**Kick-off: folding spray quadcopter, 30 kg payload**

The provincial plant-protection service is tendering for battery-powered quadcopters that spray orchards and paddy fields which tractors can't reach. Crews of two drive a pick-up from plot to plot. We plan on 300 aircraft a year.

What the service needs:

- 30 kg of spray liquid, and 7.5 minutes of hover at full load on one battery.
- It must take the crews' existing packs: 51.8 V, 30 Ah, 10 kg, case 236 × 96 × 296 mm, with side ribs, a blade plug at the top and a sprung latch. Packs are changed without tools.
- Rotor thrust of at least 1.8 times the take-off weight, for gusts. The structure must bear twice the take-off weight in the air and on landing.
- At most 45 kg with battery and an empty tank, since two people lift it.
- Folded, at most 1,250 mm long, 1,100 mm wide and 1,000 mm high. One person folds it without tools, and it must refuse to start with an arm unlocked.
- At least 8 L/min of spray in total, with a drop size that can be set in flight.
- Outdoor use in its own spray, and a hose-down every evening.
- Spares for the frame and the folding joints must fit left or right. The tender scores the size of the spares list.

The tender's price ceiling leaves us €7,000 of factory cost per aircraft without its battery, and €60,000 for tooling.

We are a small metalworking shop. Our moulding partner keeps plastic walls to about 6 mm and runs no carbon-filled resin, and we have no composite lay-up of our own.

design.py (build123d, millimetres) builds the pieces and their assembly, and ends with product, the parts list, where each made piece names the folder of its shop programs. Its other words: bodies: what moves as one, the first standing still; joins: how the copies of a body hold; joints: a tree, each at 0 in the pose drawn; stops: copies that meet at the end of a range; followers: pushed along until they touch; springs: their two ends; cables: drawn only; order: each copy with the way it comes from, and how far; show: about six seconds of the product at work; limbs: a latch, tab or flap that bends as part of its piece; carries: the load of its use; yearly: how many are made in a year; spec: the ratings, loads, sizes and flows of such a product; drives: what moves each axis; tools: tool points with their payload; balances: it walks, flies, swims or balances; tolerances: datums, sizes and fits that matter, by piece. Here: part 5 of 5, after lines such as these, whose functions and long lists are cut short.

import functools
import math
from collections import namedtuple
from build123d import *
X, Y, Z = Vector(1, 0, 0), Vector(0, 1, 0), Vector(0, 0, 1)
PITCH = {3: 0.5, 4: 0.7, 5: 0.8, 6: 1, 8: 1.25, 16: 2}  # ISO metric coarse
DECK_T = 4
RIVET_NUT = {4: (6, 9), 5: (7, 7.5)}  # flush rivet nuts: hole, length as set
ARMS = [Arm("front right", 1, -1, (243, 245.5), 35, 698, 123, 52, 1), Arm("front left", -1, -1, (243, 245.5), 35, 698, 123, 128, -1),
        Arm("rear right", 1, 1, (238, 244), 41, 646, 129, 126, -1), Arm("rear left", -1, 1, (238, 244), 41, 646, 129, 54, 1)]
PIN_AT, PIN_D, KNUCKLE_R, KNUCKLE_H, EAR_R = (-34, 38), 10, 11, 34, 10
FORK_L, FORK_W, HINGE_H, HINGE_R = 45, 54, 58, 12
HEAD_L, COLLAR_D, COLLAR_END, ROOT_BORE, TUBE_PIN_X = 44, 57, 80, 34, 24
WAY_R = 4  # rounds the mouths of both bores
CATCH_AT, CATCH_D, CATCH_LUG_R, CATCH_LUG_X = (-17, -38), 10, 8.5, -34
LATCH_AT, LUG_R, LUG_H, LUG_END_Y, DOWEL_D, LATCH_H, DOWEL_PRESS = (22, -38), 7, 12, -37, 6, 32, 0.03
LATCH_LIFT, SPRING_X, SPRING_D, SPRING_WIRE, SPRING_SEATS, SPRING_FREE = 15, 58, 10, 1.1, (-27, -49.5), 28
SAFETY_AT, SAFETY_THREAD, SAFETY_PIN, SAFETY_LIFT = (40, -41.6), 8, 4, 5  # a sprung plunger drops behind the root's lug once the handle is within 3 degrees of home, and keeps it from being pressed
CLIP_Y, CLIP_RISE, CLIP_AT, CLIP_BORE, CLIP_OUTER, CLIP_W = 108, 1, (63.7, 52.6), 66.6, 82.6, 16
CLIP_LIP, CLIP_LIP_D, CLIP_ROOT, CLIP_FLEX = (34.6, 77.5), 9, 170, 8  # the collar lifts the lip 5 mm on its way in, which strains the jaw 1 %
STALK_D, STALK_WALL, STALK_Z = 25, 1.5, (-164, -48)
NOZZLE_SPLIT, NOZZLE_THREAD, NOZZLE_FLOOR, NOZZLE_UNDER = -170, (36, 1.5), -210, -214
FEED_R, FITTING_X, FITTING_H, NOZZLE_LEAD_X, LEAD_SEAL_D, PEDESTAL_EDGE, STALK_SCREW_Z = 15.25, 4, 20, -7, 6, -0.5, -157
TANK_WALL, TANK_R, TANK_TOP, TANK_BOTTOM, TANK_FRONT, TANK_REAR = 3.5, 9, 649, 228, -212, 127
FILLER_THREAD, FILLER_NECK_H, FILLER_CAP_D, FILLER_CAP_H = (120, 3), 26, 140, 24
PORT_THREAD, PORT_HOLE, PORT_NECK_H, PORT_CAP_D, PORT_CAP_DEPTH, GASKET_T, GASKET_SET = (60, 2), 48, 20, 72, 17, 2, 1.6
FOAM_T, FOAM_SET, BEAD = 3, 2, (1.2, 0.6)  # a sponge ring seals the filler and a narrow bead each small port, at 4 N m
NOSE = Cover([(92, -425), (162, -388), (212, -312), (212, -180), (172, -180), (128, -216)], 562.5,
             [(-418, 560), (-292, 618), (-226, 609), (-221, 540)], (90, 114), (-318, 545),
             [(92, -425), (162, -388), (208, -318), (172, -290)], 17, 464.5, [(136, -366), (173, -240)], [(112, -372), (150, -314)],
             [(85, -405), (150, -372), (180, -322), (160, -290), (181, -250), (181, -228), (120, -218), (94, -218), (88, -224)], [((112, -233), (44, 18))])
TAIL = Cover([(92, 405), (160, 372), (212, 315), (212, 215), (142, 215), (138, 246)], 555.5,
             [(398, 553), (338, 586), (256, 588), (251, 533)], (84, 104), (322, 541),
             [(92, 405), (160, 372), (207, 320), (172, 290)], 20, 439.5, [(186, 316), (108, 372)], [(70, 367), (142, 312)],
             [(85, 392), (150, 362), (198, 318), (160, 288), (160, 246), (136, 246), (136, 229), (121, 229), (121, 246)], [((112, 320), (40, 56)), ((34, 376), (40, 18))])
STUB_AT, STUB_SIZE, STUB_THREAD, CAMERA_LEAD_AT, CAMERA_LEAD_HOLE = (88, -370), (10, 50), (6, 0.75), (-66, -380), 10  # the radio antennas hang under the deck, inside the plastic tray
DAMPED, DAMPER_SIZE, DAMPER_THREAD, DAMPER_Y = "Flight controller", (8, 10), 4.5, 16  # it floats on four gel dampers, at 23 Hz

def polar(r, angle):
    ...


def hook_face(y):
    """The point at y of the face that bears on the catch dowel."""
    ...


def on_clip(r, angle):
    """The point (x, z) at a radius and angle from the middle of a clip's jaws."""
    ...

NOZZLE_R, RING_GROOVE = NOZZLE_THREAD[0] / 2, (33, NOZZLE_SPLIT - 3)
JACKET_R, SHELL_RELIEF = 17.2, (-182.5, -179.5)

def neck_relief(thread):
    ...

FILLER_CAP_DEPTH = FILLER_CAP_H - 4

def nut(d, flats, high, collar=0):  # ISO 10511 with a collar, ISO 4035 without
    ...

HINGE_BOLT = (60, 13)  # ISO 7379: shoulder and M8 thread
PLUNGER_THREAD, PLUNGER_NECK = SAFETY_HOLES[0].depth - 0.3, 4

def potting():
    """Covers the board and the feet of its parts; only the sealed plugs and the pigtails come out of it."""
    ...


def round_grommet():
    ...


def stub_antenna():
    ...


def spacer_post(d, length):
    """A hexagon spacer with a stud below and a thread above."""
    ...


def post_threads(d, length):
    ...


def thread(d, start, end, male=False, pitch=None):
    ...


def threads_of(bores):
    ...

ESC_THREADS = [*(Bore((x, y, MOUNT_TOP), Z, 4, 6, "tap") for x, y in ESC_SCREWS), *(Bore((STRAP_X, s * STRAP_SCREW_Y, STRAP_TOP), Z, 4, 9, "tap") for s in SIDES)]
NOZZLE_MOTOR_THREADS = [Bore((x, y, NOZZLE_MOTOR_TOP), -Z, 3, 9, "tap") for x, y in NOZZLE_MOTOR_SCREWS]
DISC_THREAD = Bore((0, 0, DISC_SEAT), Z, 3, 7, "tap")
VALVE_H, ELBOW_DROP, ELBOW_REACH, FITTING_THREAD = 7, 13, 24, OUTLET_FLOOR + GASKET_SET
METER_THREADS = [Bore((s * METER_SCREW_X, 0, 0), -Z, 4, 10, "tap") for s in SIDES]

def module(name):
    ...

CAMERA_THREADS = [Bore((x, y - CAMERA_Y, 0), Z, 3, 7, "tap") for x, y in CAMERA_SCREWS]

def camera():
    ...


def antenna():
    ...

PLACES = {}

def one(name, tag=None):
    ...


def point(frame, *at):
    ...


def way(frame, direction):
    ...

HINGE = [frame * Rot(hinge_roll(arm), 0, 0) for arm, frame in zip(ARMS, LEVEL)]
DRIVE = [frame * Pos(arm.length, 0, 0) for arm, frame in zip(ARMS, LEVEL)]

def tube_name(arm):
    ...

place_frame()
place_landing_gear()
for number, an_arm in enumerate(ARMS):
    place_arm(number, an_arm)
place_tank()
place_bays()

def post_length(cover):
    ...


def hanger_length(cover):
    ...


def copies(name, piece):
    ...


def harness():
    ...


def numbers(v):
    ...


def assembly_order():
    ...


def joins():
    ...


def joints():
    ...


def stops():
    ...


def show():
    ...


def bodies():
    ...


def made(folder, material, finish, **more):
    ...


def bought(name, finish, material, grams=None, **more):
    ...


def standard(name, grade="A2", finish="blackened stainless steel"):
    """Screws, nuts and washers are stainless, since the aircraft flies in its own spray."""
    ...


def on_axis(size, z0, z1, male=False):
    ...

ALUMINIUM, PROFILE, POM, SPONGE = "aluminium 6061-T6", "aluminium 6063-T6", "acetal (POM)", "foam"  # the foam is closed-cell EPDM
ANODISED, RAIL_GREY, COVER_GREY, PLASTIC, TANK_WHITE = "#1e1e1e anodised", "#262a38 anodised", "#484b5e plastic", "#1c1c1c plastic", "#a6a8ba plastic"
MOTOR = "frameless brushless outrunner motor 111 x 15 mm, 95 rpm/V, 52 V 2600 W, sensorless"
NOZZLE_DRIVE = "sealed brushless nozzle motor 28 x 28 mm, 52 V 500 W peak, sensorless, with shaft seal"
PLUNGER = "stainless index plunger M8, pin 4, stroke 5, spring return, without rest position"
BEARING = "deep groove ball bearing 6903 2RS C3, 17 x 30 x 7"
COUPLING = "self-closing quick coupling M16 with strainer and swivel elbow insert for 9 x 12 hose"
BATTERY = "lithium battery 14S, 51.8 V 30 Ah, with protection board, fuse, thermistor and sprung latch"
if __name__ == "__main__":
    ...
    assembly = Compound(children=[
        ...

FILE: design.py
        *copies("Power module", module("Power module")),  # Power module
        *copies("RTK receiver", module("RTK receiver")),  # RTK receiver
        *copies("Radio", module("Radio")),  # Radio
        *copies("Remote receiver", module("Remote receiver")),  # Remote receiver
        *copies("Camera", camera()),  # Camera
        *copies("Antenna", antenna()),  # Antenna
        *copies("Radio antenna", stub_antenna()),  # Radio antenna
        *copies("Radio antenna nut", nut(6, 10, 3)),  # Radio antenna nut
        *copies("Camera grommet", round_grommet()),  # Camera grommet
        *copies("Potting", potting()),  # Potting
        *copies("Nose cover post", spacer_post(4, post_length(NOSE))),  # Nose cover post
        *copies("Tail cover post", spacer_post(4, post_length(TAIL))),  # Tail cover post
        *copies("Nose tray post", spacer_post(4, hanger_length(NOSE))),  # Nose tray post
        *copies("Tail tray post", spacer_post(4, hanger_length(TAIL))),  # Tail tray post
    ])

product = {
    "name": "Sanmoo S30Pro agricultural spraying quadcopter drone",
    "yearly": 300,
    "pieces": {
        "Side rail": made("side_rail", PROFILE, RAIL_GREY),
        "Cross beam": made("cross_beam", PROFILE, RAIL_GREY),
        "Mid bar": made("mid_bar", PROFILE, ANODISED),
        "Front corner": made("front_corner", ALUMINIUM, ANODISED),
        "Rear corner": made("rear_corner", ALUMINIUM, ANODISED),
        "Nose deck": made("nose_deck", ALUMINIUM, ANODISED),
        "Deck rib": made("deck_rib", ALUMINIUM, ANODISED),
        "Tail deck": made("tail_deck", ALUMINIUM, ANODISED),
        "Hinge fork": made("hinge_fork", ALUMINIUM, ANODISED),
        "Arm root": made("arm_root", ALUMINIUM, ANODISED),
        "Cable saddle": made("cable_saddle", "PA12", PLASTIC),
        "Latch handle": made("latch_handle", "aluminium 7075-T6", "#3a3936 anodised"),
        "Latch spring": made("latch_spring", "stainless steel 304", "stainless steel"),
        "Arm clip": made("arm_clip", "PA6-GF30", PLASTIC),
        "Motor mount": made("motor_mount", ALUMINIUM, ANODISED),
        "ESC strap": made("esc_strap", "aluminium 5052-H32", ANODISED),
        "End cap": made("end_cap", "ASA", "#2e2e2e plastic"),
        "Motor base": made("motor_base", ALUMINIUM, ANODISED),
        "Motor shaft": made("motor_shaft", "stainless steel 420", "stainless steel"),
        "Bearing spacer": made("bearing_spacer", ALUMINIUM, "aluminium"),
        "Shaft retainer": made("shaft_retainer", "stainless steel 303", "stainless steel"),
        "Motor bell": made("motor_bell", ALUMINIUM, ANODISED),
        "Rotor hub": made("rotor_hub", ALUMINIUM, ANODISED),
        "Blade clamp": made("blade_clamp", ALUMINIUM, ANODISED),
        "Lower blade washer": made("blade_washer", POM, PLASTIC),
        "Upper blade washer": made("blade_washer", POM, PLASTIC),
        "Blade bush": made("blade_bush", "stainless steel 316", "stainless steel"),
        "Blade sleeve": made("blade_sleeve", ALUMINIUM, ANODISED),
        "Rotor blade CCW": made("ccw_blade", "PPS-GF40", "#242424 plastic"),
        "Rotor blade CW": made("cw_blade", "PPS-GF40", "#242424 plastic"),
        "Nozzle bracket": made("nozzle_bracket", ALUMINIUM, ANODISED),
        "Nozzle stalk": made("nozzle_stalk", PROFILE, ANODISED),
        "Nozzle cap": made("nozzle_cap", ALUMINIUM, ANODISED, threads=on_axis(NOZZLE_THREAD, -179, RING_GROOVE[1], True)),
        "Nozzle shell": made("nozzle_shell", POM, PLASTIC, threads=on_axis(NOZZLE_THREAD, RING_GROOVE[1], SHELL_RELIEF[1])),
        "Nozzle disc": made("nozzle_disc", POM, PLASTIC),
        "Skid": made("skid", PROFILE, ANODISED),
        "Leg socket A": made("leg_socket_a", ALUMINIUM, ANODISED),
        "Leg socket B": made("leg_socket_b", ALUMINIUM, ANODISED),
        "Tee half A": made("tee_half_a", "PA6-GF30", PLASTIC),
        "Tee half B": made("tee_half_b", "PA6-GF30", PLASTIC),
        "Front brace": made("front_brace", PROFILE, ANODISED),
        "Rear brace": made("rear_brace", PROFILE, ANODISED),
        "Foot": made("foot", "rubber EPDM", "black rubber"),
        "Tank": made("tank", "HDPE", TANK_WHITE),
        "Filler neck": made("filler_neck", "HDPE", TANK_WHITE, threads=on_axis(FILLER_THREAD, neck_relief(FILLER_THREAD)[1][1], FILLER_NECK_H, True)),
        "Fill tube": made("fill_tube", "HDPE", TANK_WHITE),
        "Port neck": made("port_neck", "HDPE", TANK_WHITE, threads=on_axis(PORT_THREAD, neck_relief(PORT_THREAD)[1][1], PORT_NECK_H - BEAD[1], True)),
        "Filler cap": made("filler_cap", "PP", PLASTIC, threads=on_axis(FILLER_THREAD, -FILLER_CAP_DEPTH, -2 * FILLER_THREAD[1])),
        "Vent cap": made("vent_cap", "PP", PLASTIC, threads=on_axis(PORT_THREAD, -PORT_CAP_DEPTH, -2 * PORT_THREAD[1])),
        "Outlet cap": made("outlet_cap", "PP", PLASTIC, threads=on_axis(PORT_THREAD, -PORT_CAP_DEPTH, -2 * PORT_THREAD[1])),
        "Filler gasket": made("filler_gasket", SPONGE, "black rubber"),
        "Port gasket": made("port_gasket", "rubber EPDM", "black rubber"),
        "Elbow gasket": made("elbow_gasket", "rubber EPDM", "black rubber"),
        "Float gasket": made("float_gasket", "rubber EPDM", "black rubber"),
        "Tank lug": made("tank_lug", "HDPE", TANK_WHITE),
        "Tank boss": made("tank_boss", "HDPE", TANK_WHITE),
        "Pump pad": made("pump_pad", "HDPE", PLASTIC),
        "Battery guide": made("battery_guide", POM, PLASTIC),
        "Plus bar": made("plus_bar", "copper", "tin"),
        "Minus bar": made("minus_bar", "copper", "tin"),
        "Bus block": made("bus_block", "PA12", PLASTIC),
        "Bus lid": made("bus_lid", "PC V0", PLASTIC),
        "Lid seal": made("lid_seal", SPONGE, "black rubber"),
        "Socket seal": made("socket_seal", SPONGE, "black rubber"),
        "Lead gland": made("lead_gland", "rubber EPDM", "black rubber"),
        "Nose cover": made("nose_cover", "ASA", COVER_GREY),
        "Tail cover": made("tail_cover", "ASA", COVER_GREY),
        "Nose tray": made("nose_tray", "ASA", COVER_GREY),
        "Tail tray": made("tail_tray", "ASA", COVER_GREY),
        "Hub board": made("hub_board", "FR4", "green varnish"),
        "Hub tray": made("hub_tray", "PA12", PLASTIC),
        "Rail screw, thread lock": standard("ISO7380 M5x12"),
        "Beam bolt": standard("ISO4762 M6x75", "A4-80"),
        "Bar screw, thread lock": standard("ISO4762 M5x8"),
        "Guide screw": standard("ISO4762 M5x16"),
        "Clip screw": standard("ISO7380 M4x12"),
        "Leg bolt": standard("ISO4762 M5x55"),
        "Tee screw": standard("ISO7380 M4x16"),
        "Fork screw": standard("ISO4762 M6x45", "A4-80"),
        "Saddle screw, thread lock": standard("ISO4762 M4x10"),
        "Rib screw, thread lock": standard("ISO7380 M4x12"),
        "Clamp screw, thread lock": standard("ISO4762 M5x20"),
        "Cap screw, thread lock": standard("ISO7380 M3x8"),
        "Motor screw, thread lock": standard("ISO4762 M4x14"),
        "ESC screw, thread lock": standard("ISO4762 M4x12"),
        "Strap screw, thread lock": standard("ISO4762 M4x10"),
        "Retainer screw, thread lock": standard("ISO10642 M6x16", "A4-80"),
        "Hub screw, thread lock": standard("ISO4762 M5x20", "A4-80"),
        "Blade bolt, thread lock": standard("ISO10642 M8x40", "A4-80"),
        "Bracket screw, thread lock": standard("ISO4762 M4x16"),
        "Nozzle motor screw": standard("ISO4762 M3x25", "A4"),
        "Stalk screw, thread lock": standard("ISO4026 M4x6", "A4"),
        "Disc screw, thread lock": standard("ISO7380 M3x8", "A4"),
        "Pump screw": standard("ISO4762 M4x8"),
        "Tank screw": standard("ISO4762 M4x35"),
        "Cover screw": standard("ISO7380 M4x8"),
        "Screw M3x8": standard("ISO7380 M3x8"),
        "Deck screw": standard("ISO7380 M4x8"),
        "Meter screw": standard("ISO7380 M4x12"),
        "Terminal screw, locking patch": standard("ISO7380 M5x8"),
        "Bus screw": standard("TAPPING 3.5x9.5"),
        "Lid screw": standard("TAPPING 2.9x9.5"),
        "Board screw": standard("TAPPING 2.9x6.5"),
        "Lock nut M5": standard("ISO7040 M5", "stainless"),
        "Lock nut M4": standard("ISO10511 M4", "stainless"),
        "Antenna nut": standard("ISO4035 M10x0.75", "stainless"),
        "Wave washer": bought("stainless wave spring washer 15 x 28 x 0.3, three waves, free height 2.1, 130 N at 1.5", "stainless steel", "stainless spring steel 301", 1),
        "Hinge bolt": bought("hardened stainless shoulder screw ISO 7379, 10 x 60, M8", "stainless steel", "stainless steel 420", threads=[thread(8, (0, 0, -HINGE_BOLT[0]), (0, 0, -sum(HINGE_BOLT)), True)]),
        "Friction washer": bought("friction washer 12.2 x 20 x 1, woven phenolic lining, friction 0.2 to 0.35", "#3a3028 plastic", "phenolic laminate"),
        "Disc spring": bought("stainless disc spring DIN 2093, 20 x 10.2 x 1.25, free height 1.75, 2.1 kN at 1.4", "stainless steel", "stainless spring steel 301"),
        "Hinge shim": bought("hardened stainless shim washer DIN 988, 10 x 22 x 1", "stainless steel", "stainless steel 420"),
        "Hinge washer": standard("ISO7089 M8", "stainless"),
        "Lock nut M8": standard("ISO7040 M8", "stainless"),
        "Catch dowel": bought("hardened stainless dowel ISO 8734 C1, 10 m6 x 32", "stainless steel", "stainless steel 420"),
        "Latch dowel": bought("hardened stainless dowel ISO 8734 C1, 6 m6 x 32", "stainless steel", "stainless steel 420"),
        "Safety plunger": bought(PLUNGER, "stainless steel", "stainless steel 303", 5, threads=[thread(SAFETY_THREAD, (0, 0, 0), (0, 0, -PLUNGER_THREAD), True)]),
        "Safety pin": bought(PLUNGER, PLASTIC, "stainless steel 303", 4),
        "Tube pin": bought("slotted spring pin ISO 8752, 4 x 8, A2", "stainless steel", "stainless steel 304"),
        "Fork pin": bought("slotted spring pin ISO 8752, 4 x 10, A2", "stainless steel", "stainless steel 304"),
        "Mount pin": bought("slotted spring pin ISO 8752, 4 x 10, A2", "stainless steel", "stainless steel 304"),
        "Beam pin": bought("slotted spring pin ISO 8752, 8 x 70, A2", "stainless steel", "stainless steel 304"),
        "Rail pin": bought("slotted spring pin ISO 8752, 10 x 12, A2, chamfered at one end only", "stainless steel", "stainless steel 304"),
        "Lock magnet": standard("MAGNET 6x3", "", "nickel"),
        "Nozzle seal": standard("ORING 33x2", "", "black rubber"),
        "Brass insert": standard("INSERT M4x6", "", "brass"),
        "Tank spacer": bought("spacer sleeve 16 x 4.3 x 28", ANODISED, "aluminium"),
        "Clinch nut": standard("CLINCH M5", "", "zinc steel"),
        "Rivet nut M4": bought("flush rivet nut M4, A2", "stainless steel", "stainless steel 304", threads=on_axis((4, PITCH[4]), 0, -RIVET_NUT[4][1]), set=True),
        "Rivet nut M5": bought("flush rivet nut M5, A2", "stainless steel", "stainless steel 304", threads=on_axis((5, PITCH[5]), 0, -RIVET_NUT[5][1]), set=True),
        "Bearing inner ring": bought(BEARING, "steel", "bearing steel 100Cr6"),
        "Bearing outer ring": bought(BEARING, "steel", "bearing steel 100Cr6"),
        "Bearing spring": bought("stainless bearing preload wave spring for a 30 mm bore, free height 2.5, 80 N at 1", "stainless steel", "stainless steel 304", 0.5),
        "Hinge bush": bought("bronze-backed PTFE plain bearing ISO 3547, 10 x 12 x 15", "bronze", "phosphor bronze"),
        "Lock sensor": bought("Hall proximity switch 6 x 27 with side lead, 5 V, on at 18 mT, off at 12 mT, IP67", PLASTIC, "PBT-GF30", 4),
        "Front arm tube": bought("carbon fibre tube 50 x 46, cut and drilled to order, front", "#232220 plastic", "carbon fibre epoxy", 345),
        "Rear arm tube": bought("carbon fibre tube 50 x 46, cut and drilled to order, rear", "#232220 plastic", "carbon fibre epoxy", 320),
        "Stator": bought(MOTOR, "copper", "electrical steel M270-35A", 720),
        "Magnet ring": bought(MOTOR, "#3c3e48 paint", "steel", 215),
        "Speed controller": bought("potted FOC motor driver 14S, 52 V 100 A, 200 A peak, PWM and CAN, with a separately fused nozzle driver", "#222222 paint", "aluminium", 430, threads=threads_of(ESC_THREADS)),
        "Nozzle motor": bought(NOZZLE_DRIVE, "stainless steel", "stainless steel 316", 84, threads=threads_of(NOZZLE_MOTOR_THREADS)),
        "Nozzle shaft": bought(NOZZLE_DRIVE, "stainless steel", "stainless steel 316", 6, threads=threads_of([DISC_THREAD])),
        "Nozzle fitting": bought("push-in fitting M8 for 6 x 8 hose, with 0.3 bar anti-drip valve, thread coated with sealant", "stainless steel", "stainless steel 316",
                            threads=[thread(8, (0, 0, 0), (0, 0, -10), True)]),
        "Hose clamp 8": bought("stepless ear clamp 9.0, closing to 7.3", "stainless steel", "stainless steel 304", 1),
        "Hose clamp 12": bought("stepless ear clamp 14.5, closing to 12.0", "stainless steel", "stainless steel 304", 1.5),
        "Lead seal": bought("sleeve seal for a 4 mm lead in a 6 mm hole, 18 long", "black rubber", "rubber FKM"),
        "Mount grommet": bought("sleeve grommet 13 x 20 for a 16 mm hole", "black rubber", "rubber EPDM"),
        "Slot grommet": bought("oval sleeve grommet for a 55 x 27 slot", "black rubber", "rubber EPDM"),
        "Outlet valve": bought(COUPLING, PLASTIC, POM, threads=[thread(16, (0, 0, 0), (0, 0, -FITTING_THREAD), True)]),
        "Outlet elbow": bought(COUPLING, PLASTIC, POM),
        "Breather valve": bought("umbrella check valve 20 mm for a 4 mm hole, opens at 5 mbar", "black rubber", "rubber FKM"),
        "Float switch": bought("float switch M8, reed contact, with a sealed plug at its stem", "white plastic", "PP", 8, threads=[thread(8, (0, 0, 0), (0, 0, FITTING_THREAD), True)]),
        "Filler screen": bought("filler basket strainer 100 mm", "white plastic", "PP", 30),
        "Pump": bought("brushless diaphragm pump 52 V 150 W, 12 L/min, with controller, IP67", "#23242a plastic", "PA6-GF30", 850),
        "Flow meter": bought("flow meter 1 to 16 L/min, 5 V, with two outlets", PLASTIC, POM, 70, threads=threads_of(METER_THREADS)),
        "Battery": bought(BATTERY, "#72727f plastic", "PC-ABS", 9970),
        "Battery latch": bought(BATTERY, PLASTIC, "PA6-GF30", 30),
        "Battery socket": bought("anti-spark battery blade socket 60 V 400 A, 600 A peak, floating contacts, IP67 when mated", PLASTIC, "PA6-GF30 V0", 180),
        "Cable lug": bought("crimp ring terminal M5", "tin", "copper", 4),
        "Fused lug": bought("ring terminal M5 with sealed fuse link, 10 A 80 V", "tin", "copper", 6),
        "Cable clamp": bought("cable clamp for four 6 mm leads", PLASTIC, "PA6"),
        "Deck grommet": bought("oval grommet 44 x 18 for a 4 mm panel", "black rubber", "rubber EPDM"),
        "Way grommet": bought("flanged sleeve grommet 26 x 20 for a 30 mm hole, with rounded lips", "black rubber", "rubber EPDM"),
        "Grommet edging": bought("adhesive-lined nylon grommet edging for a 2.5 mm panel, 50 long", PLASTIC, "PA6"),
        "Flight controller": bought("flight controller with IMU, barometer, compass and two supply inputs, 12 V 4 W, IP67", "#2a2c30 paint", "aluminium", 95),
        "Controller damper": bought("silicone gel vibration damper 8 x 10, M3 stud and thread, 0.5 N/mm", "#3a5a8a plastic", "silicone", 1.5,
                                    threads=[thread(3, (0, 0, 0), (0, 0, -DECK_T), True), thread(3, (0, 0, DAMPER_SIZE[1]), (0, 0, DAMPER_SIZE[1] - DAMPER_THREAD))]),
        "Power module": bought("potted power module, 20 to 100 V in, 12 V 3 A out, with surge clamp, IP67", "#2a2c30 paint", "aluminium", 40),
        "RTK receiver": bought("dual-antenna RTK satellite receiver, 12 V 2 W, IP67", PLASTIC, "PC-ABS", 55),
        "Radio": bought("video and telemetry radio module with two-antenna diversity, 12 V 5 W, IP67", PLASTIC, "PC-ABS", 70),
        "Remote receiver": bought("remote control receiver 2.4 GHz with two-antenna diversity, 12 V 1 W, IP67", PLASTIC, "PC-ABS", 35),
        "Camera": bought("FPV camera with two LED lamps, 12 V 10 W, IP67", "#2c2c2e plastic", "PC-ABS", 130, threads=threads_of(CAMERA_THREADS)),
        "Antenna": bought("GNSS helix antenna 40 x 45, M10 stud", COVER_GREY, "ASA", 35, threads=[thread(10, (0, 0, 0), (0, 0, -9), True, 0.75)]),
        "Radio antenna": bought("2.4 GHz stub antenna 10 x 50, M6 stud, IP67", PLASTIC, "ASA", 8, threads=[thread(STUB_THREAD[0], (0, 0, 0), (0, 0, -10), True, STUB_THREAD[1])]),
        "Radio antenna nut": standard("ISO4035 M6x0.75", "stainless"),
        "Camera grommet": bought("grommet for a 4 mm lead and a 10 mm hole in a 4 mm panel", "black rubber", "rubber EPDM"),
        "Potting": bought("two-part polyurethane potting resin, 70 ml", "#70747a plastic", "polyurethane"),
        "Nose cover post": bought("hexagon spacer M4 x 24", ANODISED, "aluminium", threads=post_threads(4, post_length(NOSE))),
        "Tail cover post": bought("hexagon spacer M4 x 17", ANODISED, "aluminium", threads=post_threads(4, post_length(TAIL))),
        "Nose tray post": bought("hexagon spacer M4 x 65", ANODISED, "aluminium", threads=post_threads(4, hanger_length(NOSE))),
        "Tail tray post": bought("hexagon spacer M4 x 90", ANODISED, "aluminium", threads=post_threads(4, hanger_length(TAIL))),
    },
    "bodies": bodies(),
    "joins": joins(),
    "joints": joints(),
    "stops": stops(),
    "limbs": [{"name": f"{arm.name} clip", "of": one("Arm clip", i), "box": [[0, -CLIP_W, round(z, 1)], [100, CLIP_W, 100]], "at": numbers(point(clip, x, 0, z)), "axis": numbers(way(clip, -Y)), "range": [0, CLIP_FLEX]}
              for x, z in [on_clip((CLIP_BORE + CLIP_OUTER) / 4, CLIP_ROOT)] for arm, (clip, _, i) in zip(ARMS, PLACES["Arm clip"])],
    "followers": [{"joint": f"{arm.name} clip", "between": [f"{arm.name} clip", one("Arm root", i), one(tube_name(arm), i)], "toward": -1} for i, arm in enumerate(ARMS)],
    "tolerances": {name: {"general": "ISO 2768-fH", "datums": [[0, 0, ROOT_BORE / 2 + WAY_R + 4], [*PIN_AT, z]], "features": [{"at": [*at, h], "size": "H7", "position": 0.04} for at, h in ((PIN_AT, z), (dowel_at, 0))]}
                   for name, z, dowel_at in (("Hinge fork", 0, CATCH_AT), ("Arm root", (KNUCKLE_H + HINGE_H) / 4, LATCH_AT))}
                  | {"Latch handle": {"general": "ISO 2768-fH", "datums": [[0, -52, LATCH_H / 2], [*LATCH_AT, LATCH_H / 3]], "features": [{"at": numbers((*hook_face(CATCH_AT[1]), LATCH_H / 3)), "place": 0.03}]},
                     "together": [["Side rail", "Front corner"], ["Side rail", "Rear corner"]]},
    "springs": [{"copy": one("Latch spring", i), "from": [f"{arm.name} arm", numbers(point(HINGE[i], SPRING_X, SPRING_SEATS[0], 0))],
                 "to": [f"{arm.name} latch", numbers(point(HINGE[i], SPRING_X, SPRING_SEATS[1], 0))]} for i, arm in enumerate(ARMS)],
    "drives": [*({"joint": f"{arm.name} rotor", "by": [one("Stator", i), one("Magnet ring", i)], "rated": 8.3, "peak": 17, "speed": 23400} for i, arm in enumerate(ARMS)),
               *({"joint": f"{arm.name} disc", "by": [one("Nozzle motor", i), one("Nozzle shaft", i)], "rated": 0.1, "peak": 0.24, "speed": 120000} for i, arm in enumerate(ARMS) if arm.end > 0)],
    "tools": [{"on": "Tank-1", "at": [0, -40, TANK_BOTTOM], "payload_kg": 30}],  # the payload is the 30 L that the fill tube lets into the tank
    "balances": True,
    # 51.8 V from the battery (190 A in hover, 585 A at peak), through its socket and two screws a pole to the bus bars in their sealed box:
    #   four speed controllers, 48 A each in hover and 140 A at peak, by a red and a black 6 mm lead (8 AWG) each; three 5 mm phase leads go on to each stator;
    #   each rear controller feeds its nozzle motor (10 A at peak) from a separately fused driver, by a 4 mm cable;
    #   a disc turns 20000 rpm for a fine mist at up to 1.6 L/min, and 5400 rpm for coarse drops at the pump's full flow;
    #   the power module takes 0.2 A by two 3 mm leads along the left rail, behind its own fuse link at the plus bar;
    #   the hub board takes 4 A by two 3 mm leads along the right rail, behind a 10 A fuse link, and passes 3.4 A to the pump through a 5 A fuse that feeds nothing else.
    # 12 V, 0.6 A from the power module: the flight controller's first input; the flight controller feeds both receivers.
    # 12 V, 1 A from each of three fused 100 V converters on the hub board: the flight controller's second input; radio and board; camera with its lamps.
    # 5 V, 0.3 A and 3.3 V from the hub board: its microcontroller, four arm lock sensors (3 mm leads), flow meter and float switch (2.5 mm leads).
    # A 4 mm cable to each speed controller carries its own PWM throttle line from the flight controller, and CAN at 125 kbit/s for telemetry and the nozzles.
    # The motors have neither brake nor encoder. Each radio has a 2.5 mm coaxial lead to a nose and to a tail antenna, and each satellite antenna has one.
    # A lock sensor sees the magnet in its latch only when the hook is so far home that the safety pin has sprung in; without all four the aircraft won't arm.
    # The remote control stops the motors, and pulling the battery cuts everything.
    # All leads end in sealed, locking plugs. A springy spiral wrap makes one bundle of the leads across each hinge and pushes their slack back into the tube;
    # plugs and wraps aren't drawn
    "cables": harness(),
    "order": assembly_order(),
    "show": show(),
    "carries": [{"on": ["Tank-1"], "newtons": 300}],
    "spec": {"grams": 40000,
             "volts": 51.8, "watts": 9800, "run_hours": 0.125, "use": "outdoor", "rpm": 2550,  # in loaded hover
             # the liquid comes from the tank through strainer, pump, flow meter and hoses; only each nozzle's own passage is listed
             "flows": [{"of": "water", "bar": 1, "in": numbers(point(drive, FITTING_X, 0, STALK_Z[0] + 14)), "out": numbers(point(drive, *polar(FEED_R, 30), NOZZLE_UNDER + 1)), "bore": 2.5}
                       for arm, drive in zip(ARMS, DRIVE) if arm.end > 0]},
}
